We sell bedroom furniture in the United States, and customers with narrow rooms ask for a bedside piece without corners to catch on.
We want a half-round bedside chest with two drawers, its flat back against the wall.

1. Size: at most 1,050 mm wide and 550 mm out from the wall, handles included. The top sits 650 to 850 mm above the floor, to suit a mattress.
2. Cleaning: at least 150 mm clear under the case.
3. Storage: at least 45 litres in the two drawers together. Each opens by at least 200 mm.
4. Everyday stability: the chest stands by itself with both drawers fully open and 5 kg of clothes in each.
5. Child safety: a 27 kg child on the front edge of an open drawer must not bring it over.
6. Top: carries 40 kg spread over it without visible sag, and is not marked by wet glasses or perfume.
7. Charging: two phones at once from a 120 V US outlet. Mains parts are closed to fingers, and the charging parts must not hold the chest off the wall.
8. Floors: takes up 10 mm of unevenness.
9. Climate: heated bedrooms, dry in winter and humid in summer. Nothing may split or jam.
10. Delivery: arrives assembled, at most 55 kg. Any work left to the owner needs only hand tools, with the chest in its place.
11. Volume and price: 1,500 a year, in batches. This is a premium piece; look and feel come before the last saving, but it can't depend on hand carving.
12. Making: we are a furniture factory with solid-wood, panel, veneer, CNC and finishing departments. We buy hardware, electrical goods, castings, turned and moulded parts, sheet metal, glass, stone and upholstery from regular suppliers.

## Design

**What a half circle does to the balance**

A half-round chest has its weight near the wall, but its front posts can't stand at the front of the bow without blocking the drawers. I take a case radius of 447 mm and put the front posts 43.5° either side of the middle. Their feet then stand 306 mm ahead of the rear feet, and the drawer opening is 578 mm across at the face.

The centre of mass lies about 190 mm ahead of the rear feet, so 115 mm behind the front ones. The pieces add up to about 48 kg by rough densities, so I count on only 44 kg here. The chest then holds itself back with 44 × 9.81 × 0.115 = 50 Nm. Two drawers of about 4 kg, each 250 mm out, take away 20 Nm and leave 30 Nm. Clothes in an open drawer act about 175 mm ahead of the feet: 5 kg in each gives 17 Nm, and my rating of 70 N a drawer gives 24 Nm. Both stand.

The child is another matter. 265 N on a drawer edge 391 mm ahead of the feet is 104 Nm. I looked at three ways to hold that without fixing the chest to anything:

- Ballast at the rear feet would have to be (104 + 24 − 30) / (9.81 × 0.306) = 33 kg, which breaks the 55 kg limit.
- Front posts at 30° put the feet 365 mm forward. The balance is then about 56 Nm against 88 Nm, so it still tips, and the opening shrinks to about 400 mm.
- An interlock that lets one drawer open leaves about 40 Nm, still far short.

So the chest is strapped to the wall. The strap works 647 mm above the floor and sees (104 + 24 − 30) / 0.647 = 150 N. A bought 900 N anti-tip kit covers it.

An owner may leave the strap off, so the chest must also stand free: a fifth leg under the middle of the front bottom rail, 422 mm ahead of the rear feet, and drawers stopped at 200 mm by catches that release, as the upper one must come out to fit the strap. That leaves 100 − 16 − 60 − 1 = 23 Nm with the child in the middle and about 13 Nm toward a corner, to be proved by test. The leg then takes (90 + 18 + 16 − 50) / 0.116 = 640 N at 116 mm ahead of the front posts, which would twist the bowed rail in its dowels, so a straight rail must tie the leg to the back frame. How leg, bowed rail and tie are joined has still to be worked out, against a turning load of 640 × 0.116 = 74 Nm.

**Posts and rings instead of a drum**

A shell pressed in one piece would be up to 1,650 mm round at the width limit, and the drawer openings would cut most of its front away. I use four 50 mm square maple posts that run down into tapered legs, tied by three rings of curved rails 50, 38 and 38 mm high. Two 10 × 40 dowels join each rail end to its post. The side bays are closed by 6 mm bent plywood panels, each glued to the rail below it and free to move in its other grooves.

At the flat back, two maple rails and two pine uprights make a frame for the drawer supports and a 4 mm plywood back.

**Wood that follows the bow**

Sawn from straight boards, the front rails would meet their dowels with the grain more than 40° off the joint. They are laminated from 2.5 mm veneers, so the grain runs round into the ends. Front and side rails share one radius. Side panels and drawer fronts share an outer face at 442 mm, and 5 mm mouldings bring both out to 447 mm, flush with the rails.

**Straight drawers in a round case**

Painted wooden runners would stick in humid summers, so I use side-mounted ball slides, 45 mm high and 250 mm long. They want 12.7 to 13.5 mm between case and drawer; the gap is 13 mm. A 300 mm slide would nearly fill the depth available, and would carry the open drawers 50 mm further out, leaving 26 Nm against 22 Nm with 5 kg in each.

The posts stand at an angle to the slides, so each slide screws to a straight pine bearer, mitred to the back of the front post and dowelled to an upright. With the child on the drawer edge, the bearers' rear ends are pulled up by 265 × 405 / 267 = 400 N, plus about 80 N from the drawer and its clothes. That is 240 N a side with the child in the middle. At a corner nearly all of it falls on one side: 265 × 330 / 267 + 40 = 370 N. The two screws at that bearer's front post then carry about 370 + 265 + 55 = 690 N. Neither they nor the two rear dowels are shown to hold yet: both joints must be worked out and load-tested before release.

The drawer boxes are 12 mm plywood. The bowed 18 mm front drops over a vertical dovetail key on each side, so a pull on the knob can't draw it off. The back takes a row of short dovetails, and a 6 mm bottom slides in under it. Each drawer has one die-cast zinc knob.

**A top that also holds the chest down**

The top is honed, sealed stone, 22 mm thick and about 20 kg. A painted wooden top would mark sooner, and at about 5 kg it would leave only some 12 Nm with both drawers out, less than the 17 Nm of clothes. The stone is bonded with elastic adhesive to a 12 mm plywood sub-top, because wood moves with humidity and stone doesn't. Even without the sub-top, a 500 mm wide strip of stone over the 372 mm span sees 500 × 372 / 8 / (500 × 22² / 6) = 0.6 MPa under 500 N, where even a weak building limestone bears about 3 MPa.

**Behind the back: cord, charger and strap**

The back panel is set 21 mm in from the wall plane. The mains cord hangs in that space, and so does a bought sealed charger, 20 mm deep. A straight plug stands about 40 mm out from its outlet and would hold the chest off the wall. The cord therefore has a flat plug, 12 mm thick, with the cord out at its side: with 6 mm for the outlet's plate it takes 18 mm. A charger in the top would need a hole through the stone, where drinks are spilt. This one is let into the right rear post, with its USB-A and USB-C sockets in the side of the chest, 680 mm above the floor.

A 160 × 90 mm hole in the back lets the owner fix and tighten the strap with the chest against the wall and the upper drawer out.

**Making 1,500 a year**

- Posts are planed, routed and drilled in a jig, so every taper, raised block and groove is open to a cutter.
- Curved parts are pressed over forms with trim stock, then machined to size.
- Flat panels are nested on the router, in stock thicknesses.
- Bearers and back framing are sawn and drilled.
- Knobs are cast, which asks for draft and even walls.
- Stone, slides, M8 levelling feet with inserts, charger, restraint kit, dowels and screws are bought.

**Building it**

The front rails and posts go together first, then the side rails with their panels. The back frame, carrying the rear posts and bearers, closes the case from behind. Mouldings, sub-top and dust bottom follow, and the case is painted before its hardware goes in. Then come slides, feet, strap bracket, back and charger, and the stone. The finished drawers go in last.

**Check against the brief**

1. Size: met. 914 mm wide, 487 mm from the wall over the knobs, 762 mm high.
2. Clearance: met, 182 mm.
3. Storage: met. About 55 litres, and 250 mm of travel. Even so, the back of each drawer stays inside the case. The new catches must still leave at least 200 mm.
4. Both drawers open with 5 kg in each: met, 17 Nm against 30 Nm.
5. Child on a drawer: missed standing free, where the chest, with both drawers open and empty, tips at roughly 80 to 90 N on the drawer edge. Met for tipping only with the strap fitted, so it must always be fitted. A wall stud must then lie behind the hand hole, which limits where the chest can stand, and until the fifth leg and the shorter travel are proved it can't go where a free-standing test is required. The slides are beyond their reduced rating in this case, and their strength is to be tested: they are sold as 45 kg a pair, but I count on about 34 kg because the drawers are much wider than the slides are long. Child, drawer and 7 kg of clothes come to 38 kg, and with the child at a corner one slide takes 27 × 535 / 496 + 11 / 2 = 35 kg of it. Heavier slides, good for 70 kg a pair in a drawer this wide, must replace them, at some cost in that width. The supplier has still to confirm that rating at a length that fits, and a 200 mm stop that releases.
6. Top: strength met by the sum above. Sag and staining are to be tested.
7. Charging: met, unless the outlet lies behind a rear post or the charger. There are two sockets, the sealed unit stays 1 mm clear of the wall, and the plug and the outlet's plate take 18 of the 21 mm behind the back. The sockets are on the right-hand side only.
8. Floors: met. Each foot winds out 12 mm with 8 mm of thread still engaged.
9. Climate: to be tested.
10. Delivery: arrives assembled, but the packed mass is still to be weighed. The pieces add up to about 48 kg, which leaves about 7 kg for the fifth leg, its tie, the heavier slides and the packing. The owner only fits the strap and levels the feet. Hand tools: met, with the chest in its place, as the wall screws go in through the hand hole with a bradawl and screwdriver, and the feet turn by hand while a helper lifts the leg, before the strap is tightened.
11. Volume: the processes suit it. Price: not costed.

Other weak spots:

- About 330 N on the stone's front edge tips an unstrapped chest with its drawers shut; the fifth leg cures that.
- The front's dovetail key is only 7 mm deep in an 18 mm front. Its hold against a hard pull has still to be calculated, and the front made thicker and the key deeper if it falls short.
- The gap beside a shut drawer is about 2 mm at the mouldings, but opens to 2.8 mm just behind them.

The model that follows doesn't have the leg and its tie, the shorter travel or the heavier slides yet, and I won't release it without them.

design.py (build123d, millimetres) builds the pieces and their assembly, and ends with product, the parts list, where each made piece names the folder of its shop programs. Its other words: bodies: what moves as one, the first standing still; joins: how the copies of a body hold; joints: a tree, each at 0 in the pose drawn; flexible: thin and springy; stops: copies that meet at the end of a range; cables: drawn only; order: each copy with the way it comes from, and how far; show: about six seconds of the product at work; comes_out: pulls right out; carries: the load of its use; yearly: how many are made in a year; spec: the ratings, loads, sizes and flows of such a product. Part 1 of 2:

FILE: design.py
"""Demilune chest: a half-round painted case under a stone top, with two bowed drawers on ball slides."""
from math import cos, degrees, radians, sin, sqrt, tan

from build123d import *


# The plan is a half circle about the origin; angles count from the middle of the front.
HEIGHT, TOP_R, TOP_T, TOP_EASE, TOP_CORNER = 762, 457, 22, 1, 3
R = 447  # face of rails, borders and shut drawers
CASE_BOTTOM, CASE_TOP = 182, HEIGHT - TOP_T
RAILS = {"bottom": (CASE_BOTTOM, 232), "middle": (486, 524), "top": (702, CASE_TOP)}
OPENINGS = {"lower": (RAILS["bottom"][1], RAILS["middle"][0]), "upper": (RAILS["middle"][1], RAILS["top"][0])}
QUIRK_H, QUIRK_D = 5, 3  # the set-back line under the stone
PLAY, SLACK = 0.1, 0.5  # on each face of a fit, and for a panel in its groove or rebate

# Posts with legs
POST, LEG_TIP, LEG_Z, BLOCK, POST_ANGLE = 50, 28, 7, 3, 43.5
POST_R = sqrt(R**2 - (POST / 2) ** 2) - POST / 2  # a post's outer corners lie on the case's face
FRONT_HALF, SIDE_HALF = POST_ANGLE, (90 - POST_ANGLE) / 2  # half the angle from post to post
SIDE_ANGLE = POST_ANGLE + SIDE_HALF
BAYS = ((0, FRONT_HALF), (-SIDE_ANGLE, SIDE_HALF), (SIDE_ANGLE, SIDE_HALF))  # front, left, right

# Mitred borders and side panels
STRIP_W, STRIP_T, STRIP_BEVEL, GAP, MITRE_GAP = 25, 5, 1.5, 2, 0.3
STILE_ANGLE = 5.1  # from a post to the end moulding beside it
FIELD_R = R - STRIP_T
PANEL_T, PANEL_ANGLE, GROOVE_D, POST_GROOVE_W = 6, 2.5, 8, 7  # the panels stand in grooves
POST_GROOVE_Y = POST_R - FIELD_R + POST_GROOVE_W / 2
POST_GROOVE_Z = (OPENINGS["lower"][0] - GROOVE_D, OPENINGS["upper"][1] + GROOVE_D)

# Sub-top and dust bottom, in rebates of the rails
DECK_T = {"top": 12, "bottom": 4}
DECK_R, DECK_SCREW_R, DECK_PLAY, DECK_CORNER = 419, 408, 1.5, 5
DECK_SCREW_ANGLES, DECK_SCREW_X = {FRONT_HALF: (-30, 0, 30), SIDE_HALF: (-10, 10)}, (-300, 0, 300)

# Back rails, uprights and back
FRAME_T, BACK_RAIL_H, UPRIGHT_W = 25, 65, 45
FRAME_X, FRAME_Y = POST_R - POST / 2, (FRAME_T - POST) / 2
FRAME_Z = (CASE_BOTTOM + DECK_T["bottom"], CASE_TOP - DECK_T["top"])
UPRIGHT_Z = (FRAME_Z[0] + BACK_RAIL_H, FRAME_Z[1] - BACK_RAIL_H)
BACK_T, BACK_REBATE, REBATE_CORNER, BACK_SCREW_X = 4, 8, 6, (-360, -120, 120, 360)
BACK_SCREW_Z = {"bottom": FRAME_Z[0] + BACK_RAIL_H / 2, "top": FRAME_Z[1] - BACK_RAIL_H / 2}
UPRIGHT_SCREW_Z = [sum(UPRIGHT_Z) / 2 + z for z in (-130, 130)]
BACK_Y, WALL_Y = FRAME_Y + FRAME_T / 2 + BACK_T, POST / 2
HAND_HOLE, HAND_HOLE_CORNER = (160, 90), 20  # under the top rail, to reach the wall restraint with the upper drawer taken out

# Slide bearers, pocket-screwed to the front posts
BEARER_X, BEARER_T, BEARER_H = 254, 22, 72
UPRIGHT_X = BEARER_X + BEARER_T / 2
POCKET_D, POCKET_ACROSS, POCKET_PITCH, POCKET_WALL = 10, 6, 44, 13

# Dowels and screws
DOWEL, RAIL_DOWEL, DOWEL_ROOM, DOWEL_PITCH = (8, 30), (10, 40), 1, 24
DOWEL_R, DOWEL_Z = (409, 426), {"bottom": 199, "middle": 505, "top": 715}
BACK_DOWEL_Z = (28, 28 + DOWEL_PITCH)  # from a back rail's outer edge
PANEL_SCREW, FRAME_SCREW, PANEL_PILOT, FRAME_PILOT, FRAME_HOLE = 3.5, 4, 2.5, 2.8, 4.5
PILOT_DEPTH = {"deck": 20, "back": 16, "fitting": 24, "post": 28, "bearer": 19, "drawer": 10, "ear": 18}

# Side-mounted ball slides, 45 x 12.7 x 250; their standard room between case and drawer is 12.7 +0.8/-0
SLIDE_L, SLIDE_DEEP, SLIDE_ROOM, SLIDE_T, SLIDE_FRONT = 250, 12.7, 13, 1.2, -319
SLIDE_H = {"outer": 45, "middle": 35, "inner": 25}
SLIDE_SECTION = {"outer": (0, 11), "middle": (3.4, 11.3), "inner": (SLIDE_DEEP, 5.2)}  # web and lips, from the case
SLIDE_BALL, SLIDE_BALL_Z, SLIDE_TAB, SLIDE_TAB_X = 4.8, 7.6, 4, 240  # balls and stops
SLIDE_WINDOWS = {"outer": (), "middle": ((37, 14, 10), (97, 56, 10), (193, 56, 10)), "inner": ((100, 10, 4.5), (145, 6, 4.5))}
SLIDE_SCREWS = {"outer": (37, 133, 229), "inner": (35, 125, 215)}  # the stock 45 x 250 slide's holes, the outer ones to System 32
SLIDE_HEAD, SLIDE_SCREW_L, SLIDE_SCREW_PITCH = (8, 1.5), {"Case": 20, "Drawer": 11}, 1.8  # low pan heads that lie flat on the webs
SLIDE_TRAVEL = {"middle": 100, "inner": 150}
SLIDE_Z = {level: (low + high) / 2 for level, (low, high) in OPENINGS.items()}
DRAWER_OUT, MIDDLE_OUT = {"lower": 220, "upper": 190}, {"lower": 80, "upper": 40}

# Drawers, measured shut and from the height of their slides
FRONT_T, FRONT_ANGLE, BOX_T, BOX_EASE, BOX_GAP, BOX_SHOULDER, BOX_REAR = 18, 3.6, 12, 3, 13, -357, -59
BOX_X = BEARER_X - SLIDE_ROOM - BOX_T / 2  # middle of a side
FRONT_H = {level: high - low - 2 * GAP for level, (low, high) in OPENINGS.items()}
BOX_H = {level: high - low - 2 * BOX_GAP for level, (low, high) in OPENINGS.items()}
BOTTOM_T, BOTTOM_UP, BOTTOM_GROOVE, BOTTOM_SCREW_X = 6, 10, 6, (-120, 120)
FRONT_GROOVE_HALF, FRONT_GROOVE_END, HOUSING_CORNER = 32.5, 15, 3
TAIL_W, TAIL_L, TAIL_ANGLE, TAIL_PITCH, TAIL_IN, TAIL_COUNT = 12, 7, 14, 25, 7, {"lower": 8, "upper": 5}  # dovetails

# Knobs
KNOB, KNOB_H, KNOB_BOW, KNOB_WALL, KNOB_DRAFT, KNOB_EASE = 40, 20, 50, 3, 3, 0.8
DENT_PITCH, DENT_R, DENT_DEPTH = 5.6, 12, (0.3, 0.5, 0.4, 0.55, 0.35)
STEM_D, STEM_DRAFT, STEM_FILLET, KNOB_SCREW, KNOB_TAP, KNOB_HOLE, WASHER_T = 9, 1, 1, 4, 13, 5, 1  # stem with its M4 thread
PEG_D, PEG_L, PEG_PITCH, PEG_HOLE, PEG_DEPTH = 3.8, 5, 16, 4, 6  # two pegs keep the plate square

# Levelling feet
FOOT_D, FOOT_H, STUD_D, STUD_PITCH, STUD_L = 18, 6, 8, 1.25, 20
BUSH_D, BUSH_L, BUSH_DEPTH, FLANGE_D, FLANGE_T = 10, 18, 24, 18, LEG_Z - FOOT_H  # ribbed M8 bush, its flange bearing on the leg

# USB charger, high on the back and let into the right rear post, so that its sockets face the bedside
CHARGER, CHARGER_Z, CHARGER_X, CHARGER_SCREWS, EAR_W, EAR_T = (90, 36, 20), 680, POST_R + POST / 2, (104, 128), 14, 2.4
EAR_PITCH = CHARGER[1] + EAR_W  # an ear on each side holds its socket end, on the middle of the post
TIE_D, TIE_T, TIE_W, TIE_EAR, TIE_X = 10, 1.2, 12, 13, 190  # a hook-and-loop tie for the plug and spare cord

# Wall restraint, always to be fitted: one bracket under the back top rail, the other on a stud of the wall
BRACKET, BRACKET_SCREWS, LUG_L, LUG_H, LUG_SLOT, LUG_BAR = (44, 20, 3), 22, 36, 16, (22, 3), 5
STRAP_W, STRAP_T, STRAP_TAIL, BUCKLE, BUCKLE_WINDOW = 20, 1.2, 50, (27, 24, 4.5), 10
STRAP_Y, STRAP_Z = (FRAME_Y - BRACKET[1] / 2, WALL_Y - LUG_H + LUG_BAR), UPRIGHT_Z[1] - LUG_H

# The screws of charger and tie, through the back into its top rail: x, z, and what lies under the head
FITTINGS = [(CHARGER_X - x, CHARGER_Z, EAR_T) for x in CHARGER_SCREWS] + [(TIE_X + TIE_EAR, BACK_SCREW_Z["top"], TIE_T)]
POST_FITTINGS = [(POST_R, CHARGER_Z + s * EAR_PITCH / 2, EAR_T) for s in (-1, 1)]  # those of the side ears, into the post

UP = (Align.CENTER, Align.CENTER, Align.MIN)
DOWN = (Align.CENTER, Align.CENTER, Align.MAX)
SIDES, HANDS, LEVELS = (-1, 1), ("Left", "Right"), tuple(OPENINGS)
TO_X, TO_BACK, TO_FLOOR = Rot(0, 90, 0), Rot(-90, 0, 0), Rot(180, 0, 0)  # turn z to +x, +y, -z
TURN_OVER = Rot(0, 180, 0)


def spoke(angle, radius=0, z=0, across=0):
    """A place on the plan whose -y looks outward."""
    return Rot(0, 0, angle) * Pos(across, -radius, z)


def bay(inner, outer, half, inset=0):
    """The part of a ring between two spokes, its ends set back from them by inset."""
    apex, x, y = inset / sin(radians(half)), 2 * R * sin(radians(half)), 2 * R * cos(radians(half))
    with BuildSketch() as ring:
        Circle(outer)
        Circle(inner, mode=Mode.SUBTRACT)
        Polygon((0, -apex), (-x, -apex - y), (x, -apex - y), align=None, mode=Mode.INTERSECT)
    return ring.sketch


def bore(places, diameter, depth):
    with Locations(*places):
        Cylinder(diameter / 2, depth, align=DOWN, mode=Mode.SUBTRACT)


def dowel_holes(places, dowel=DOWEL):
    d, length = dowel
    with Locations(*places):
        Cylinder(d / 2, length + 2 * DOWEL_ROOM, mode=Mode.SUBTRACT)


def screw_holes(places, screw, depth):
    with Locations(*places):
        CounterSinkHole((screw + 0.5) / 2, screw, depth, counter_sink_angle=90)


def rail_dowels(half, z):
    return [spoke(s * half, r, z, -s * POST / 2) * TO_X for s in SIDES for r in DOWEL_R]


def deck_screws():
    return [spoke(middle + a, DECK_SCREW_R) for middle, half in BAYS for a in DECK_SCREW_ANGLES[half]] + [Pos(x, FRAME_Y) for x in DECK_SCREW_X]


def back_screws():
    return [Pos(x, z) for x in BACK_SCREW_X for z in BACK_SCREW_Z.values()] + [Pos(s * UPRIGHT_X, z) for s in SIDES for z in UPRIGHT_SCREW_Z]


def bracket_screws():
    return [Pos(s * BRACKET_SCREWS / 2, 0, BRACKET[2]) for s in SIDES]


def pocket_screws(side):
    """Where a bearer's screws enter the back of a front post, z toward their heads."""
    return [spoke(side * POST_ANGLE, POST_R - POST / 2, s * POCKET_PITCH / 2, -side * POCKET_ACROSS) * TO_BACK for s in SIDES]


def make_top():
    with BuildPart() as top:
        with BuildSketch() as plan:
            with BuildLine():
                Polyline((-TOP_R, 0), (-TOP_R, POST / 2), (TOP_R, POST / 2), (TOP_R, 0))
                CenterArc((0, 0), TOP_R, 180, 180)
            make_face()
            fillet(plan.vertices().group_by(Axis.Y)[-1], TOP_CORNER)
        extrude(amount=TOP_T)
        chamfer(top.faces().filter_by(Axis.Z).edges(), TOP_EASE)
    return top.part


def make_post(side, rear):
    """Stands at its own height on the z axis; -y is its outer face."""
    to_panel = -side if rear else side
    with BuildPart() as post:
        with BuildSketch(Plane.XY.offset(LEG_Z)):
            Rectangle(LEG_TIP, LEG_TIP)
        with BuildSketch(Plane.XY.offset(CASE_BOTTOM)):
            Rectangle(POST, POST)
        loft()
        with Locations((0, 0, CASE_BOTTOM)):
            Box(POST, POST, CASE_TOP - CASE_BOTTOM, align=UP)
        for low, high in RAILS.values():  # a raised block at each rail
            with Locations((0, -(POST + BLOCK) / 2, low)):
                Box(POST, BLOCK, min(high, CASE_TOP - QUIRK_H) - low, align=UP)
        with BuildSketch(Plane.YZ.offset(to_panel * POST / 2)):
            with Locations((POST_GROOVE_Y, sum(POST_GROOVE_Z) / 2)):
                SlotCenterToCenter(POST_GROOVE_Z[1] - POST_GROOVE_Z[0], POST_GROOVE_W, rotation=90)
        extrude(amount=-to_panel * GROOVE_D, mode=Mode.SUBTRACT)
        dowel_holes([Pos(s * POST / 2, POST_R - r, z) * TO_X for s in ([to_panel] if rear else SIDES) for r in DOWEL_R for z in DOWEL_Z.values()], RAIL_DOWEL)
        if rear:
            with BuildSketch(Plane.XZ.offset(-POST / 2)):  # rebate for the back
                with Locations((side * POST / 2, CASE_TOP)):
                    RectangleRounded(2 * (POST - FRAME_T), 2 * (CASE_TOP - CASE_BOTTOM), REBATE_CORNER)
            extrude(amount=BACK_REBATE, mode=Mode.SUBTRACT)
            dowel_holes([Pos(side * FRAME_Y, POST / 2, z) * TO_BACK for dz in BACK_DOWEL_Z for z in (FRAME_Z[0] + dz, FRAME_Z[1] - dz)])
            if side > 0:
                with Locations((BACK_Y, 0, CHARGER_Z)):  # housing for the charger
                    Box(POST, 2 * POST, CHARGER[1] + 2 * SLACK, align=(Align.MIN, Align.CENTER, Align.CENTER), mode=Mode.SUBTRACT)
                with BuildSketch(Plane.YZ.offset(BACK_Y)):  # pockets for its side ears
                    with Locations((0, CHARGER_Z)):
                        SlotCenterToCenter(EAR_PITCH, EAR_W + 2 * SLACK, rotation=90)
                extrude(amount=POST, mode=Mode.SUBTRACT)
                bore([Pos(BACK_Y, 0, z) * TO_X for _, z, _ in POST_FITTINGS], FRAME_PILOT, PILOT_DEPTH["ear"])
        else:
            here = spoke(side * POST_ANGLE, POST_R).inverse()
            bore([here * Pos(0, 0, z) * place for z in SLIDE_Z.values() for place in pocket_screws(side)], FRAME_PILOT, PILOT_DEPTH["post"])
        bore([Pos(0, 0, LEG_Z) * TO_FLOOR], BUSH_D, BUSH_DEPTH)
    return post.part


def make_rail(half, level):
    """Laminated, so that its grain follows the bow into the dowelled ends."""
    low, high = RAILS[level]
    height = high - low
    with BuildPart() as rail:
        extrude(bay(R - POST, R, half, POST / 2), height)
        if half == SIDE_HALF:
            for z in {"bottom": [height - GROOVE_D], "middle": [0, height - GROOVE_D], "top": [0]}[level]:
                extrude(Pos(0, 0, z) * bay(FIELD_R - PANEL_T - SLACK / 2, FIELD_R + SLACK / 2, half), GROOVE_D, mode=Mode.SUBTRACT)
        if level in DECK_T:  # rebate for the sub-top or the dust bottom
            seat = Pos(0, 0, height - DECK_T[level]) if level == "top" else Pos(0, 0, DECK_T[level]) * TURN_OVER
            extrude(seat * bay(R - 2 * POST, DECK_R, half), DECK_T[level], mode=Mode.SUBTRACT)
            bore([seat * spoke(a, DECK_SCREW_R) for a in DECK_SCREW_ANGLES[half]], PANEL_PILOT, PILOT_DEPTH["deck"])
        if level == "top":
            extrude(Pos(0, 0, height - QUIRK_H) * bay(R - QUIRK_D, R + POST, half), QUIRK_H, mode=Mode.SUBTRACT)
        dowel_holes(rail_dowels(half, DOWEL_Z[level] - low), RAIL_DOWEL)
    return rail.part


def make_side_panel(level):
    low, high = OPENINGS[level]
    with BuildPart() as panel:
        extrude(bay(FIELD_R - PANEL_T, FIELD_R, SIDE_HALF - PANEL_ANGLE), high - low + 2 * GROOVE_D - 1)
    return panel.part


def make_long_strip(half):
    """A border's curved strip, standing on its long edge."""
    with BuildPart() as strip:
        extrude(bay(FIELD_R, R, half), STRIP_W)
        chamfer(strip.edges().filter_by(GeomType.CIRCLE).group_by(Axis.Z)[-1].sort_by(SortBy.RADIUS)[-1], STRIP_BEVEL)
        with Locations(*[spoke(s * (half - STILE_ANGLE), R, STRIP_W / 2) * Rot(0, s * 45, 0) for s in SIDES]):
            Box(4 * STRIP_W, 2 * STRIP_W, 4 * STRIP_W, align=UP, mode=Mode.SUBTRACT)  # mitres
    return strip.part


def make_end_strip(level):
    """A border's straight strip; +x is its long edge."""
    w, end = STRIP_W / 2, FRONT_H[level] / 2 - STRIP_W / 2 - MITRE_GAP
    with BuildPart() as strip:
        with BuildSketch(Plane.XZ.offset(-STRIP_T / 2)):
            Polygon((-w, w - end), (w, -w - end), (w, w + end), (-w, end - w), align=None)
        extrude(amount=STRIP_T)
        chamfer(strip.edges().filter_by(Axis.Z).group_by(Axis.X)[0].sort_by(Axis.Y)[0], STRIP_BEVEL)
    return strip.part


def deck_outline():
    with BuildSketch() as deck:
        Circle(DECK_R - SLACK)
        with Locations((0, FRAME_Y + FRAME_T / 2)):
            Rectangle(2 * R, R, align=(Align.CENTER, Align.MIN), mode=Mode.SUBTRACT)
        with Locations(*[spoke(s * a, POST_R) for s in SIDES for a in (POST_ANGLE, 90)]):
            RectangleRounded(POST + 2 * DECK_PLAY, POST + 2 * DECK_PLAY, DECK_CORNER, mode=Mode.SUBTRACT)
    return deck.sketch


def make_deck(level):
    """The sub-top, or the dust bottom, which is fitted face down."""
    with BuildPart() as deck:
        extrude(deck_outline(), -DECK_T[level])
        screw_holes(deck_screws(), PANEL_SCREW, DECK_T[level])
    return deck.part


def make_back_rail(level):
    """Drawn with its outer edge up; the bottom one is fitted that edge down."""
    with BuildPart() as rail:
        Box(2 * FRAME_X, FRAME_T, BACK_RAIL_H, align=DOWN)
        dowel_holes([Pos(s * FRAME_X, 0, -z) * TO_X for s in SIDES for z in BACK_DOWEL_Z])
        dowel_holes([Pos(s * UPRIGHT_X + t * DOWEL_PITCH / 2, 0, -BACK_RAIL_H) for s in SIDES for t in SIDES])
        bore([Pos(x, 0) for x in DECK_SCREW_X], PANEL_PILOT, PILOT_DEPTH["deck"])
        rear = Pos(0, FRAME_T / 2, -BACK_RAIL_H / 2) * TO_BACK
        bore([rear * Pos(x, 0) for x in BACK_SCREW_X], PANEL_PILOT, PILOT_DEPTH["back"])
        if level == "top":
            bore([Pos(x, FRAME_T / 2, z - FRAME_Z[1]) * TO_BACK for x, z, _ in FITTINGS], FRAME_PILOT, PILOT_DEPTH["back"])
            bore([Pos(s * BRACKET_SCREWS / 2, 0, -BACK_RAIL_H) * TO_FLOOR for s in SIDES], FRAME_PILOT, PILOT_DEPTH["fitting"])
    return rail.part


def make_upright():
    low, high = UPRIGHT_Z
    with BuildPart() as upright:
        Box(UPRIGHT_W, FRAME_T, high - low, align=UP)
        dowel_holes([Pos(s * DOWEL_PITCH / 2, 0, z) for s in SIDES for z in (0, high - low)])
        dowel_holes([Pos(0, -FRAME_T / 2, z - low + s * DOWEL_PITCH / 2) * TO_BACK for s in SIDES for z in SLIDE_Z.values()])
        bore([Pos(0, FRAME_T / 2, z - low) * TO_BACK for z in UPRIGHT_SCREW_Z], PANEL_PILOT, PILOT_DEPTH["back"])
    return upright.part


def pocket_heads():
    """The same screws' heads, in a bearer's own frame."""
    return [Pos(-UPRIGHT_X, POST / 2) * place * Pos(0, 0, POCKET_WALL) for place in pocket_screws(1)]


def make_bearer():
    """A right-hand bearer, from its rear end; turned over it is a left-hand one."""
    with BuildPart() as bearer:
        Box(BEARER_T, R, BEARER_H, align=(Align.CENTER, Align.MAX, Align.CENTER))
        split(bisect_by=Plane(pocket_heads()[0]).offset(-POCKET_WALL))  # mitred to the back of the post
        with Locations(*pocket_heads()):
            Cylinder(POCKET_D / 2, BEARER_T, align=UP, mode=Mode.SUBTRACT)  # flat-bottomed pockets for pan heads
        bore(pocket_heads(), FRAME_HOLE, POCKET_WALL)
        dowel_holes([Pos(0, 0, s * DOWEL_PITCH / 2) * TO_BACK for s in SIDES])
        bore([Pos(-BEARER_T / 2, SLIDE_FRONT + y + POST / 2) * Rot(0, -90, 0) for y in SLIDE_SCREWS["outer"]], FRAME_PILOT, PILOT_DEPTH["bearer"])
    return bearer.part


def back_outline():
    with BuildSketch() as outline:
        with Locations((0, (CASE_BOTTOM + REBATE_CORNER + CASE_TOP) / 2)):
            Rectangle(2 * (FRAME_X + BACK_REBATE) - 1, CASE_TOP - CASE_BOTTOM - REBATE_CORNER - 1)
    return outline.sketch


def hand_hole():
    with BuildSketch() as hole:
        with Locations((0, UPRIGHT_Z[1])):
            RectangleRounded(*HAND_HOLE, HAND_HOLE_CORNER, align=(Align.CENTER, Align.MAX))
    return hole.sketch


def make_back():
    """Drawn flat, its outer face up and y the height above the floor."""
    with BuildPart() as back:
        extrude(back_outline(), -BACK_T)
        screw_holes(back_screws(), PANEL_SCREW, BACK_T)
        bore([Pos(-x, z) for x, z, _ in FITTINGS], FRAME_HOLE, BACK_T)
        extrude(hand_hole(), -BACK_T, mode=Mode.SUBTRACT)
    return back.part

def dovetail(length, play=0):
    """What a dovetail cutter leaves on its way from the origin along x; its wide end is at z = -TAIL_L."""
    with BuildPart() as cut:
        with BuildSketch(Plane.XY.offset(-TAIL_L)):
            with Locations((length / 2, 0)):
                SlotCenterToCenter(length, TAIL_W - 2 * play)
        extrude(amount=TAIL_L, taper=TAIL_ANGLE)
    return cut.part


def key_top(level):
    """Centre of the round upper end of the sliding dovetail."""
    return BOX_H[level] / 2 - TAIL_W


def tail_heights(level):
    return [(BOTTOM_UP + BOTTOM_T) / 2 + (k - (TAIL_COUNT[level] - 1) / 2) * TAIL_PITCH for k in range(TAIL_COUNT[level])]


def bottom_z(level):
    return BOTTOM_UP - BOX_H[level] / 2

def make_drawer_front(level):
    """Pressed from thin plies over a form, then trimmed."""
    height, inner = FRONT_H[level], FIELD_R - FRONT_T
    with BuildPart() as front:
        extrude(bay(inner, FIELD_R, FRONT_HALF - FRONT_ANGLE), height / 2, both=True)
        for s in SIDES:  # a flat seat and a stopped dovetail slot for each side, open below
            with BuildSketch(Plane.XZ.offset(-BOX_SHOULDER)):
                with Locations((s * BOX_X, BOX_H[level] / 2 + HOUSING_CORNER)):
                    RectangleRounded(BOX_T + 2 * PLAY, 2 * height, HOUSING_CORNER, align=(Align.CENTER, Align.MAX))
            extrude(amount=-BOX_T, mode=Mode.SUBTRACT)
            add(Plane((s * BOX_X, BOX_SHOULDER, key_top(level)), (0, 0, -1), (0, 1, 0)) * dovetail(height), mode=Mode.SUBTRACT)
        with BuildSketch(Plane.XY.offset(bottom_z(level))):
            with BuildLine(mode=Mode.PRIVATE):
                path = CenterArc((0, 0), inner + BOTTOM_GROOVE - FRONT_GROOVE_END, -90 - FRONT_GROOVE_HALF, 2 * FRONT_GROOVE_HALF)
            SlotArc(path, 2 * FRONT_GROOVE_END)
        extrude(amount=BOTTOM_T + SLACK, mode=Mode.SUBTRACT)
        bore([Pos(0, -inner + 1) * TO_BACK], KNOB_HOLE, 2 * FRONT_T)
        bore([Pos(0, -FIELD_R, s * PEG_PITCH / 2) * Rot(90, 0, 0) for s in SIDES], PEG_HOLE, PEG_DEPTH)
    return front.part


def make_drawer_side(level, side):
    """From its front shoulder, in the middle of its thickness and height."""
    length, height = BOX_REAR - BOX_SHOULDER, BOX_H[level]
    with BuildPart() as board:
        Box(BOX_T, length, height, align=(Align.CENTER, Align.MIN, Align.CENTER))
        fillet(board.edges().filter_by(Axis.Y).group_by(Axis.Z)[-1], BOX_EASE)
        add(Plane((0, 0, key_top(level)), (0, 0, -1), (0, 1, 0)) * dovetail(height, PLAY))
        for z in tail_heights(level):
            add(Plane((side * (BOX_T / 2 - TAIL_IN), length, z), (side, 0, 0), (0, -1, 0)) * dovetail(BOX_T, PLAY))
        Box(BOX_T, 4 * length, height, mode=Mode.INTERSECT)
        with Locations((-side * BOX_T / 2, 0, bottom_z(level))):
            Box(2 * BOTTOM_GROOVE, 4 * length, BOTTOM_T + SLACK, align=UP, mode=Mode.SUBTRACT)
        bore([Pos(side * BOX_T / 2, SLIDE_FRONT - BOX_SHOULDER + y) * Rot(0, side * 90, 0) for y in SLIDE_SCREWS["inner"]], FRAME_PILOT, PILOT_DEPTH["drawer"])
    return board.part


def make_drawer_back(level):
    """Its inner face lies on y = 0; it stands on the drawer's bottom."""
    low = bottom_z(level) + BOTTOM_T
    with BuildPart() as board:
        with Locations((0, BOX_T / 2, low)):
            Box(2 * BOX_X + BOX_T, BOX_T, BOX_H[level] / 2 - low, align=UP)
        for s in SIDES:
            for z in tail_heights(level):
                add(Plane((s * (BOX_X + BOX_T / 2 - TAIL_IN), 0, z), (s, 0, 0), (0, -1, 0)) * dovetail(BOX_T), mode=Mode.SUBTRACT)
        bore([Pos(x, BOX_T / 2, low) * TO_FLOOR for x in BOTTOM_SCREW_X], PANEL_PILOT, PILOT_DEPTH["back"])
    return board.part


def bottom_outline():
    reach = BOTTOM_GROOVE - SLACK
    with BuildSketch() as outline:
        Circle(FIELD_R - FRONT_T + reach)
        with Locations((0, BOX_REAR + BOX_T)):
            Rectangle(2 * (BOX_X - BOX_T / 2 + reach), R, align=(Align.CENTER, Align.MAX), mode=Mode.INTERSECT)
        fillet(outline.vertices().filter_by(lambda v: v.Y < -R / 2 and abs(v.X) > 1), FRONT_GROOVE_END)
    return outline.sketch


def make_drawer_bottom():
    """Drawn underside up."""
    with BuildPart() as bottom:
        extrude(bottom_outline(), -BOTTOM_T)
        screw_holes([Pos(x, BOX_REAR + BOX_T / 2) for x in BOTTOM_SCREW_X], PANEL_SCREW, BOTTOM_T)
    return bottom.part


def make_knob(tapped=True):
    """A square plate, bowed like the drawer and hammered, on a tapered stem with a rib and two pegs."""
    axis, stem = KNOB_H - KNOB_BOW, KNOB_H - KNOB_WALL / 2
    with BuildPart() as knob:
        with BuildSketch(Plane.XZ):
            with Locations((0, axis)):
                Circle(KNOB_BOW)
                Circle(KNOB_BOW - KNOB_WALL, mode=Mode.SUBTRACT)
        extrude(amount=KNOB, both=True)
        with BuildSketch(Plane.XY.offset(KNOB_H / 2)):
            RectangleRounded(KNOB, KNOB, 1.5)
        extrude(amount=KNOB_H, taper=KNOB_DRAFT, mode=Mode.INTERSECT)
        fillet(knob.faces().sort_by(Axis.Z)[-1].edges(), KNOB_EASE)
        with BuildSketch() as seat:
            Circle(STEM_D / 2)
            SlotCenterToCenter(PEG_PITCH, PEG_HOLE, rotation=90)
            fillet(seat.vertices().sort_by_distance((0, 0, 0))[:4], STEM_FILLET)
        extrude(amount=stem, taper=-STEM_DRAFT)
        fillet([edge for face in knob.faces() for root in face.inner_wires() for edge in root.edges()], STEM_FILLET)
        with Locations(*[(0, s * PEG_PITCH / 2) for s in SIDES]):
            Cone(PEG_D / 2 - PEG_L * tan(radians(STEM_DRAFT)), PEG_D / 2, PEG_L, align=DOWN)
        for k, spot in enumerate(HexLocations(DENT_PITCH / 2, 7, 6).local_locations):
            (x, y, _), depth = spot.position, DENT_DEPTH[k % len(DENT_DEPTH)]
            with Locations(Pos(0, y, axis) * Rot(0, degrees(x / KNOB_BOW), 0) * Pos(0, 0, KNOB_BOW + DENT_R - depth) * TO_X):
                Sphere(DENT_R, mode=Mode.SUBTRACT)
        if tapped:
            bore([TO_FLOOR], KNOB_SCREW, KNOB_TAP)
    return knob.part


def make_slide(member):
    """One member of a shut slide: it runs back along -x, and z goes from the case to the drawer."""
    web, lip = SLIDE_SECTION[member]
    face = web + (SLIDE_T if web < lip else -SLIDE_T)
    rear = list(SLIDE_H).index(member) * SLIDE_T - SLIDE_L
    rows = [(SLIDE_H[a] + SLIDE_H[b]) / 4 - SLIDE_T / 2 for a, b in (("outer", "middle"), ("middle", "inner"))]
    with BuildPart() as rail:
        with BuildSketch(Plane.YZ):
            with Locations((0, (web + lip) / 2)):
                Rectangle(SLIDE_H[member], abs(lip - web))
            with Locations((0, (face + lip) / 2)):
                Rectangle(SLIDE_H[member] - 2 * SLIDE_T, abs(lip - face), mode=Mode.SUBTRACT)
            if member != "middle":
                with Locations(*[(s * y, SLIDE_BALL_Z) for s in SIDES for y in rows]):
                    Circle(SLIDE_BALL / 2 + PLAY, mode=Mode.SUBTRACT)  # ball tracks
        extrude(amount=rear)
        if member == "inner":
            with Locations(*[(-x, 0, web) for x in SLIDE_SCREWS[member]]):
                Cylinder(6, SLIDE_ROOM - SLIDE_DEEP, align=UP)  # sprung screw tabs take up the spare room
        else:
            with Locations((rear + SLIDE_T / 2, 0, web)):
                Box(SLIDE_T, SLIDE_H["inner"], lip - web, align=UP)  # stops the next member shut
        if member == "outer":
            with Locations(*[(SLIDE_TRAVEL["middle"] - SLIDE_TAB_X + SLIDE_TAB, s * 10, face) for s in SIDES]):
                Box(SLIDE_TAB, SLIDE_TAB, 1.8, align=UP)  # stop the middle member open
        if member == "middle":
            with Locations(*[(-SLIDE_TAB_X, s * 10, web) for s in SIDES]):
                Box(SLIDE_TAB, SLIDE_TAB, 1.8, align=DOWN)
            with Locations((-SLIDE_TAB / 2, 0, face)):
                Box(SLIDE_TAB, 4 * SLIDE_TAB, SLIDE_TAB, align=UP)  # catch for the latch
            with Locations(*[Pos(-x * SLIDE_L, s * y, SLIDE_BALL_Z) * TO_X for s in SIDES for x, y in zip((0.75, 0.25), rows)]):
                Cylinder(SLIDE_BALL / 2, 0.4 * SLIDE_L)  # rows of balls
        else:
            bore(slide_screws(member), FRAME_HOLE, 2 * SLIDE_T)
        for x, length, width in SLIDE_WINDOWS[member]:
            with BuildSketch(Pos(-x, 0, web)):
                SlotOverall(length, width)
            extrude(amount=face - web, mode=Mode.SUBTRACT)
    return rail.part


def make_latch():
    """The release lever in the inner member: it rides over the catch going in, and meets it at full extension"""
    tip, web = -SLIDE_TRAVEL["inner"] - SLIDE_TAB, SLIDE_DEEP - SLIDE_T
    with BuildPart() as latch:
        with BuildSketch(Plane.XZ):
            edge = [(tip - 45, web), (tip - 35, web), (tip, SLIDE_BALL_Z + 0.5)]
            Polygon(*[(x, z - SLIDE_T) for x, z in edge], *edge[::-1], align=None)
        extrude(amount=SLIDE_TAB, both=True)
    return latch.part


def slide_screws(member):
    web = Pos() if member == "outer" else Pos(0, 0, SLIDE_DEEP) * TO_FLOOR
    return [web * Pos(-x, 0, SLIDE_T) for x in SLIDE_SCREWS[member]]


def make_foot():
    with BuildPart() as foot:
        Cylinder(FOOT_D / 2, FOOT_H, align=UP)
        fillet(foot.edges().sort_by(Axis.Z)[0], 2)
        Cylinder(STUD_D / 2, FOOT_H + STUD_L, align=UP)
    return foot.part


def make_bush():
    with BuildPart() as bush:
        Cylinder(FLANGE_D / 2, FLANGE_T, align=UP)
        Cylinder((BUSH_D + 0.08) / 2, BUSH_L, align=UP)  # its ribs bite into the wood
        Hole(STUD_D / 2)
    return bush.part


def make_dowel(d, length):
    with BuildPart() as dowel:
        Cylinder((d - PLAY) / 2, length)  # its flutes swell in the glue to fill the hole
        chamfer(dowel.edges().filter_by(GeomType.CIRCLE), 1)
    return dowel.part


def make_screw(d, length, head=0, pan=0):
    """A countersunk wood screw, or a pan-head screw with its head's diameter and height."""
    with BuildPart() as screw:
        Cylinder(d / 2, length, align=DOWN)
        if pan:
            Cylinder(head / 2, pan, align=UP)
            fillet(screw.edges().sort_by(Axis.Z)[-1], pan / 2)
        else:
            chamfer(screw.edges().sort_by(Axis.Z)[0], d / 2 - 0.2)
            Cone(d / 2, d, d / 2, align=DOWN)
        with Locations(Pos(0, 0, pan), Pos(0, 0, pan) * Rot(0, 0, 90)):
            Box(d, d / 5, d / 2.5, align=DOWN, mode=Mode.SUBTRACT)
    return screw.part


def make_washer():
    with BuildPart() as washer:
        Cylinder(6, WASHER_T, align=UP)
        Hole(2.15)
    return washer.part


def make_charger():
    """The face with the sockets lies on x = 0, with an ear on each side behind it, and an ear for two screws at the far end."""
    length, width, height = CHARGER
    with BuildPart() as charger:
        Box(*CHARGER, align=(Align.MIN, Align.CENTER, Align.MIN))
        fillet(charger.edges().filter_by(Axis.X), 1)
        with BuildSketch():
            SlotCenterPoint((length, 0), (CHARGER_SCREWS[1], 0), EAR_W)
            with Locations((CHARGER_X - POST_R, 0)):
                SlotCenterToCenter(EAR_PITCH, EAR_W, rotation=90)
        extrude(amount=EAR_T)
        bore([Pos(x, 0, EAR_T) for x in CHARGER_SCREWS], FRAME_HOLE, EAR_T)
        bore([Pos(CHARGER_X - x, z - CHARGER_Z, EAR_T) for x, z, _ in POST_FITTINGS], FRAME_HOLE, EAR_T)
        with BuildSketch(Plane.YZ):
            with Locations((-width / 4, height / 2)):
                Rectangle(12.5, 5.1)  # USB-A socket
            with Locations((width / 4, height / 2)):
                SlotOverall(8.4, 2.6)  # USB-C socket
        extrude(amount=9, mode=Mode.SUBTRACT)
    return charger.part


def make_plug():
    """A flat plug: its neck lies along y at the origin, and the blades point to -x."""
    with BuildPart() as plug:
        with Locations((0, -22, 1.5)):
            Box(12, 24, 14)
        fillet(plug.edges().filter_by(Axis.Y), 2)
        Cylinder(TIE_D / 2, 22, rotation=(90, 0, 0))
        with Locations((-14, -28.35, 1.5), (-14, -15.65, 1.5)):
            Box(17, 1.5, 6.35)  # NEMA 1-15P blades
    return plug.part


def make_tie():
    """Wrapped once round and closed on itself, with an ear for its screw and a tab to peel it open."""
    with BuildPart() as tie:
        with BuildSketch(Plane.XZ):
            Rectangle(TIE_EAR + TIE_W / 2, TIE_T, align=Align.MIN)
            with Locations((0, TIE_D + TIE_T)):
                Rectangle(TIE_EAR, TIE_T, align=(Align.MAX, Align.MIN))
            with Locations((0, TIE_D / 2 + TIE_T)):
                Circle(TIE_D / 2 + TIE_T)
                Circle(TIE_D / 2, mode=Mode.SUBTRACT)
        extrude(amount=TIE_W / 2, both=True)
        bore([Pos(TIE_EAR, 0, TIE_T)], FRAME_HOLE, TIE_T)
    return tie.part


def make_bracket():
    """A foot with two screw holes, and a slotted lug bent up from its edge."""
    length, width, t = BRACKET
    with BuildPart() as bracket:
        with BuildSketch():
            RectangleRounded(length, width, (length - LUG_L) / 2)
        extrude(amount=t)
        with BuildSketch(Plane.XZ.offset(-width / 2)):
            Rectangle(LUG_L, LUG_H, align=(Align.CENTER, Align.MIN))
            with Locations((0, LUG_H - LUG_BAR - LUG_SLOT[1] / 2)):
                SlotOverall(*LUG_SLOT, mode=Mode.SUBTRACT)
        extrude(amount=t)
        bore(bracket_screws(), FRAME_HOLE, t)
    return bracket.part


def make_strap():
    """A loop through both lugs, drawn tight by the tail that hangs from its buckle."""
    end, t = (STRAP_Y[1] - STRAP_Y[0]) / 2, BRACKET[2]
    loop = [(-end, 0), (end, 0), (end, t), (end - LUG_BAR, t), (t - end, LUG_BAR), (-end, LUG_BAR)]
    with BuildPart() as strap:
        with BuildSketch(Plane.YZ):
            Polygon(*loop, align=None)
            offset(amount=STRAP_T)
            Polygon(*loop, align=None, mode=Mode.SUBTRACT)
            Rectangle(STRAP_T, STRAP_TAIL, align=(Align.CENTER, Align.MAX))
        extrude(amount=STRAP_W / 2, both=True)
    return strap.part


def make_buckle():
    """A ladder lock: a frame that the webbing runs through; its bars are left off"""
    with BuildPart() as buckle:
        Box(*BUCKLE)
        fillet(buckle.edges().filter_by(Axis.Z), 3)
        Box(STRAP_W + 1, BUCKLE_WINDOW, BUCKLE[2], mode=Mode.SUBTRACT)
        Box(STRAP_W + 1, BUCKLE[1], STRAP_T, mode=Mode.SUBTRACT)
    return buckle.part


# Where the copies stand
POSTS = [spoke(s * a, POST_R) for a in (POST_ANGLE, 90) for s in SIDES]
FLANKS = [spoke(s * SIDE_ANGLE) for s in SIDES]
DRAWERS = {level: Pos(0, -DRAWER_OUT[level], SLIDE_Z[level]) for level in LEVELS}
FIELDS = {level: [Pos(0, 0, SLIDE_Z[level]) * flank for flank in FLANKS] for level in LEVELS}
DECKS = {"top": Pos(0, 0, CASE_TOP), "bottom": Pos(0, 0, CASE_BOTTOM) * TURN_OVER}
BACK = Plane((0, BACK_Y, 0), (-1, 0, 0), (0, 1, 0)).location
BOTTOMS = [DRAWERS[level] * Pos(0, 0, bottom_z(level)) * TURN_OVER for level in LEVELS]
KNOB_SEATS = [DRAWERS[level] * Pos(0, FRONT_T - FIELD_R) * TO_BACK for level in LEVELS]
TIE = BACK * Pos(-TIE_X, BACK_SCREW_Z["top"]) * Rot(0, 0, 180)
PLUG = BACK * Pos(-TIE_X, BACK_SCREW_Z["top"], TIE_D / 2 + TIE_T)
BRACKETS = [Pos(0, FRAME_Y, UPRIGHT_Z[1]) * TO_FLOOR, Pos(0, WALL_Y, STRAP_Z + BRACKET[2] - BRACKET[1] / 2) * Rot(90, 0, 0)]  # on the chest, on the wall
STRAP = Pos(0, sum(STRAP_Y) / 2, STRAP_Z)


def long_strips(field, level):
    return [field * turn * Pos(0, 0, -FRONT_H[level] / 2) for turn in (Pos(), TURN_OVER)]


def end_strips(level):
    fields = [(DRAWERS[level], FRONT_HALF)] + [(field, SIDE_HALF) for field in FIELDS[level]]
    return [field * turn * spoke(half - STILE_ANGLE, R - STRIP_T / 2) for field, half in fields for turn in (TURN_OVER, Pos())]


def slides(out):
    return [Plane((s * BEARER_X, SLIDE_FRONT - out.get(level, 0), SLIDE_Z[level]), (0, -1, 0), (-s, 0, 0)).location for level in LEVELS for s in SIDES]


def dowel_joints():
    """Each dowel's place and the two copies that it joins, for the bowed rails and for the back frame."""
    rails, frame = [], []
    for level, z in DOWEL_Z.items():
        for k, place in enumerate(rail_dowels(FRONT_HALF, z)):
            rails.append((place, f"Front {level} rail-1", f"{HANDS[k // 2]} front post-1"))
        for n, flank in enumerate(FLANKS):
            for k, place in enumerate(rail_dowels(SIDE_HALF, z)):
                rails.append((flank * place, f"Side {level} rail-{n + 1}", f"{HANDS[n]} {'rear' if k // 2 == n else 'front'} post-1"))
    for n, s in enumerate(SIDES):
        for level, edge, inward in zip(("bottom", "top"), FRAME_Z, (1, -1)):
            frame += [(Pos(s * FRAME_X, FRAME_Y, edge + inward * z) * TO_X, f"Back {level} rail-1", f"{HANDS[n]} rear post-1") for z in BACK_DOWEL_Z]
            frame += [(Pos(s * UPRIGHT_X + t * DOWEL_PITCH / 2, FRAME_Y, edge + inward * BACK_RAIL_H), f"Upright-{n + 1}", f"Back {level} rail-1") for t in SIDES]
        for k, z in enumerate(SLIDE_Z.values()):
            frame += [(Pos(s * UPRIGHT_X, -POST / 2, z + t * DOWEL_PITCH / 2) * TO_BACK, f"Upright-{n + 1}", f"Bearer-{2 * k + n + 1}") for t in SIDES]
    return {"Rail dowel": rails, "Dowel": frame}


DOWELS = dowel_joints()
DOWELLED = {f"{name}-{k}": pieces for name, joints in DOWELS.items() for k, (_, *pieces) in enumerate(joints, 1)}

if __name__ == "__main__":
    side_rail = {level: make_rail(SIDE_HALF, level) for level in RAILS}
    panel = {level: make_side_panel(level) for level in LEVELS}
    stile = {level: make_end_strip(level) for level in LEVELS}
    slide = {member: make_slide(member) for member in SLIDE_H}
    drawer_strip, panel_strip, upright, bearer = make_long_strip(FRONT_HALF), make_long_strip(SIDE_HALF), make_upright(), make_bearer()
    bottom, knob, foot, bush, washer, latch = make_drawer_bottom(), make_knob(), make_foot(), make_bush(), make_washer(), make_latch()
    dowel, rail_dowel = make_dowel(*DOWEL), make_dowel(*RAIL_DOWEL)
    screw = {size: make_screw(*size) for size in ((3.5, 30), (3.5, 16), (3.5, 20), (4, 30, 8, 3.1))}
    pan_screw = {length: make_screw(4.2, length, 8, 3.5) for length in (19, 25, 38)}
    slide_screw = {use: make_screw(FRAME_SCREW, length, *SLIDE_HEAD) for use, length in SLIDE_SCREW_L.items()}
    assembly = Compound(children=[
        Pos(0, 0, CASE_TOP) * make_top(),  # Stone top-1
        POSTS[0] * make_post(-1, rear=False),  # Left front post-1
        POSTS[1] * make_post(1, rear=False),  # Right front post-1
        POSTS[2] * make_post(-1, rear=True),  # Left rear post-1
        POSTS[3] * make_post(1, rear=True),  # Right rear post-1
        Pos(0, 0, RAILS["bottom"][0]) * make_rail(FRONT_HALF, "bottom"),  # Front bottom rail-1
        Pos(0, 0, RAILS["middle"][0]) * make_rail(FRONT_HALF, "middle"),  # Front middle rail-1
        Pos(0, 0, RAILS["top"][0]) * make_rail(FRONT_HALF, "top"),  # Front top rail-1
        *[flank * Pos(0, 0, RAILS["bottom"][0]) * side_rail["bottom"] for flank in FLANKS],  # Side bottom rail
        *[flank * Pos(0, 0, RAILS["middle"][0]) * side_rail["middle"] for flank in FLANKS],  # Side middle rail
        *[flank * Pos(0, 0, RAILS["top"][0]) * side_rail["top"] for flank in FLANKS],  # Side top rail
        *[flank * Pos(0, 0, OPENINGS["lower"][0] - GROOVE_D) * panel["lower"] for flank in FLANKS],  # Lower side panel
        *[flank * Pos(0, 0, OPENINGS["upper"][0] - GROOVE_D) * panel["upper"] for flank in FLANKS],  # Upper side panel

        *[place * panel_strip for level in LEVELS for field in FIELDS[level] for place in long_strips(field, level)],  # Panel moulding
        *[place * drawer_strip for level in LEVELS for place in long_strips(DRAWERS[level], level)],  # Drawer moulding
        *[place * stile["lower"] for place in end_strips("lower")],  # Lower end moulding
        *[place * stile["upper"] for place in end_strips("upper")],  # Upper end moulding

        Pos(0, FRAME_Y, FRAME_Z[0]) * TURN_OVER * make_back_rail("bottom"),  # Back bottom rail-1
        Pos(0, FRAME_Y, FRAME_Z[1]) * make_back_rail("top"),  # Back top rail-1
        *[Pos(s * UPRIGHT_X, FRAME_Y, UPRIGHT_Z[0]) * upright for s in SIDES],  # Upright
        *[turn * Pos(UPRIGHT_X, -POST / 2) * bearer for z in SLIDE_Z.values() for turn in (Pos(0, 0, z) * TURN_OVER, Pos(0, 0, z))],  # Bearer
        DECKS["top"] * make_deck("top"),  # Sub-top-1
        DECKS["bottom"] * make_deck("bottom"),  # Dust bottom-1
        BACK * make_back(),  # Back-1
        DRAWERS["lower"] * make_drawer_front("lower"),  # Lower drawer front-1
        DRAWERS["upper"] * make_drawer_front("upper"),  # Upper drawer front-1
        DRAWERS["lower"] * Pos(-BOX_X, BOX_SHOULDER) * make_drawer_side("lower", -1),  # Lower drawer left side-1
        DRAWERS["lower"] * Pos(BOX_X, BOX_SHOULDER) * make_drawer_side("lower", 1),  # Lower drawer right side-1
        DRAWERS["upper"] * Pos(-BOX_X, BOX_SHOULDER) * make_drawer_side("upper", -1),  # Upper drawer left side-1
        DRAWERS["upper"] * Pos(BOX_X, BOX_SHOULDER) * make_drawer_side("upper", 1),  # Upper drawer right side-1
        DRAWERS["lower"] * Pos(0, BOX_REAR) * make_drawer_back("lower"),  # Lower drawer back-1
        DRAWERS["upper"] * Pos(0, BOX_REAR) * make_drawer_back("upper"),  # Upper drawer back-1
        *[place * bottom for place in BOTTOMS],  # Drawer bottom
        *[seat * Pos(0, 0, -FRONT_T) * TO_FLOOR * knob for seat in KNOB_SEATS],  # Knob
        *[seat * washer for seat in KNOB_SEATS],  # Knob washer
        *[seat * Pos(0, 0, WASHER_T) * screw[4, 30, 8, 3.1] for seat in KNOB_SEATS],  # Knob screw
        *[place * slide["outer"] for place in slides({})],  # Slide outer member
        *[place * slide["middle"] for place in slides(MIDDLE_OUT)],  # Slide middle member
        *[place * slide["inner"] for place in slides(DRAWER_OUT)],  # Slide inner member
        *[place * latch for place in slides(DRAWER_OUT)],  # Slide latch
        *[place * hole * slide_screw["Case"] for place in slides({}) for hole in slide_screws("outer")],  # Case slide screw
        *[place * hole * slide_screw["Drawer"] for place in slides(DRAWER_OUT) for hole in slide_screws("inner")],  # Drawer slide screw
        *[place * Pos(x, BOX_REAR + BOX_T / 2) * screw[3.5, 20] for place in BOTTOMS for x in BOTTOM_SCREW_X],  # Drawer bottom screw
        *[Pos(0, 0, z) * place * Pos(0, 0, POCKET_WALL) * pan_screw[38] for z in SLIDE_Z.values() for s in SIDES for place in pocket_screws(s)],  # Bearer screw
        *[DECKS["top"] * place * screw[3.5, 30] for place in deck_screws()],  # Sub-top screw
        *[DECKS["bottom"] * place * screw[3.5, 16] for place in deck_screws()],  # Dust bottom screw
        *[BACK * place * screw[3.5, 16] for place in back_screws()],  # Back screw
        *[place * rail_dowel for place, _, _ in DOWELS["Rail dowel"]],  # Rail dowel
        *[place * dowel for place, _, _ in DOWELS["Dowel"]],  # Dowel
        *[place * Pos(0, 0, FOOT_H) * bush for place in POSTS],  # Foot bush
        *[place * foot for place in POSTS],  # Levelling foot
        BACK * Pos(-CHARGER_X, CHARGER_Z) * make_charger(),  # USB charger-1
        TIE * make_tie(),  # Cord tie-1
        PLUG * make_plug(),  # Plug-1
        *[BACK * Pos(-x, z, under) * pan_screw[19] for x, z, under in FITTINGS + POST_FITTINGS],  # Fitting screw
        *[place * make_bracket() for place in BRACKETS],  # Restraint bracket
        STRAP * make_strap(),  # Restraint strap-1
        STRAP * Pos(0, 0, -STRAP_T / 2) * make_buckle(),  # Restraint buckle-1
        *[BRACKETS[0] * place * pan_screw[25] for place in bracket_screws()],  # Bracket screw
    ])

PAINT, TINT, BLACK = "#dcd8cf paint", "#cbc19e paint", "#2b2828 paint"
POST_NAMES = [f"{hand} {end} post" for end in ("front", "rear") for hand in HANDS]
WOOD = {  # kinds of wood under the paint
    ("maple", PAINT): POST_NAMES + [f"{face} {level} rail" for face in ("Front", "Side") for level in RAILS]
    + ["Panel moulding", "Drawer moulding", "Lower end moulding", "Upper end moulding"],
    ("maple", "maple"): ["Back bottom rail", "Back top rail"],
    ("pine", "pine"): ["Upright", "Bearer"],
    ("plywood", PAINT): ["Lower side panel", "Upper side panel", "Lower drawer front", "Upper drawer front", "Back"],
    ("plywood", "plywood"): ["Sub-top", "Dust bottom"],
    ("plywood", TINT): [f"{level.title()} drawer {part}" for level in LEVELS for part in ("left side", "right side", "back")] + ["Drawer bottom"],
}
SLIDE = "black three-member ball slide with release lever and hold-in detent, 45 high, 250 long, 250 travel, 45 kg a pair"
RESTRAINT = "furniture anti-tip kit, two steel brackets, a 20 mm webbing strap with a ladder-lock buckle and two 50 mm wall screws, 900 N"  # the wall and its screws are not drawn
DRAWER_LOAD, DRAWER_PROOF = 70, 200  # a drawer's rating, at which the chest stands by itself with both right out; its proof load, on one at a time


def copies(name, *numbers):
    return [f"{name}-{n}" for n in numbers]


def run(name, first, count):
    return copies(name, *range(first, first + count))


def put(names, way=(0, 0, 1), travel=60):
    return {"put": [names] if isinstance(names, str) else names, "from": list(way), "travel": travel}


def toward(angle):
    """The way that looks outward at this angle of the plan."""
    return (sin(radians(angle)), -cos(radians(angle)), 0)


def dowels(a, b):
    return [name for name, (first, second) in DOWELLED.items() if a in first and b in second]


def border(field, level):
    """The four mouldings of a drawer front (field 0) or of the left or right panel (1, 2)."""
    n = LEVELS.index(level)
    long = run("Panel moulding", 4 * n + 2 * field - 1, 2) if field else run("Drawer moulding", 2 * n + 1, 2)
    return long + run(f"{level.title()} end moulding", 2 * field + 1, 2)


def border_steps(field, level):
    middle, half = BAYS[field]
    return [put(strip, toward(middle + s * (half - STILE_ANGLE))) for strip, s in zip(border(field, level), (0, 0, -1, 1))]


def drawer_steps(level):
    n, name = LEVELS.index(level), level.title() + " drawer"
    steps = [put(f"{name} back-1"), *[put(f"{name} {hand.lower()} side-1", (s, 0, 0)) for hand, s in zip(HANDS, SIDES)], put(f"{name} front-1", travel=300)]
    steps += [put(f"Drawer bottom-{n + 1}", (0, 1, 0), 420), put(run("Drawer bottom screw", 2 * n + 1, 2), (0, 0, -1))]
    steps += border_steps(0, level)
    steps += [put(f"Knob-{n + 1}", (0, -1, 0)), put(f"Knob washer-{n + 1}", (0, 1, 0)), put(f"Knob screw-{n + 1}", (0, 1, 0))]
    for k, s in enumerate(SIDES, 2 * n):
        steps += [put(copies("Slide inner member", k + 1) + copies("Slide latch", k + 1), (s, 0, 0), 20), put(run("Drawer slide screw", 3 * k + 1, 3), (s, 0, 0), 20)]
    return steps


def case_steps():
    steps = [put([f"Front {level} rail-1" for level in RAILS])]
    for n, (hand, s) in enumerate(zip(HANDS, SIDES)):
        way, post = toward(s * (POST_ANGLE + 90)), f"{hand} front post-1"
        stack = [put(f"{name}-{n + 1}") for name in ("Side bottom rail", "Lower side panel", "Side middle rail", "Upper side panel", "Side top rail")]
        steps += [put(dowels("Front", post), way), put(post, way), put(dowels("Side", post), way), {"group": hand, "steps": stack}, put("@" + hand, way)]
        steps += [put(dowels("Side", f"{hand} rear"), (0, 1, 0))]
    frame = [put("Back bottom rail-1"), put(dowels("Upright", "bottom")), put(copies("Upright", 1, 2)), put(dowels("Upright", "top")), put("Back top rail-1")]
    for hand, s in zip(HANDS, SIDES):
        frame += [put(dowels("Back", hand), (s, 0, 0)), put(f"{hand} rear post-1", (s, 0, 0))]
    frame += [put(dowels("Upright", "Bearer"), (0, -1, 0)), put(run("Bearer", 1, 4), (0, -1, 0))]
    steps += [{"group": "back frame", "steps": frame}, put("@back frame", (0, 1, 0), 340)]
    for n, s in enumerate(SIDES):
        steps += [put(run("Bearer screw", 2 * n + 1, 2) + run("Bearer screw", 2 * n + 5, 2), toward(s * POST_ANGLE + 180))]
        steps += border_steps(n + 1, "lower") + border_steps(n + 1, "upper")
    count = len(deck_screws())
    steps += [put("Sub-top-1"), put(run("Sub-top screw", 1, count)), put("Dust bottom-1", (0, 0, -1), 200), put(run("Dust bottom screw", 1, count), (0, 0, -1))]
    for k, s in enumerate(2 * SIDES):  # the case is sanded and painted before its hardware goes in
        steps += [put([f"Slide outer member-{k + 1}", f"Slide middle member-{k + 1}"], (-s, 0, 0)), put(run("Case slide screw", 3 * k + 1, 3), (-s, 0, 0))]
    steps += [put(names, (0, 0, -1)) for names in (run("Foot bush", 1, 4), run("Levelling foot", 1, 4), "Restraint bracket-1", run("Bracket screw", 1, 2))]
    steps += [put(names, (0, 1, 0)) for names in ("Back-1", run("Back screw", 1, len(back_screws())), "USB charger-1")]
    steps += [{"group": "cord", "steps": [put("Plug-1"), {"put": ["Cord tie-1"], "in_place": "tied"}]}]
    steps += [put(names, (0, 1, 0)) for names in ("@cord", run("Fitting screw", 1, len(FITTINGS + POST_FITTINGS)))]
    steps += [put("Stone top-1")]
    # With the chest at the wall and its upper drawer out, the owner screws the second bracket to a stud and tightens the strap, both through the hand hole
    steps += [{"put": ["Restraint bracket-2"], "path": [[0, 0, -25], [0, -480, 0]]}, put("Restraint buckle-1", (0, 0, -1), 20), {"put": ["Restraint strap-1"], "in_place": "threaded"}]
    return steps


def glue_joins():
    pairs = [(name, piece) for name, pieces in DOWELLED.items() for piece in pieces]
    pairs += [("Stone top-1", "Sub-top-1")]  # a thin bed of elastic adhesive, drawn with no thickness
    for level, rail in zip(LEVELS, RAILS):
        name = level.title()
        pairs += [(f"{name} drawer {hand} side-1", f"{name} drawer {end}-1") for hand in ("left", "right") for end in ("front", "back")]
        pairs += [(strip, f"{name} drawer front-1") for strip in border(0, level)]
        for n in (1, 2):
            pairs += [(piece, f"{name} side panel-{n}") for piece in border(n, level) + [f"Side {rail} rail-{n}"]]
    return [[*pair, "glue"] for pair in pairs]
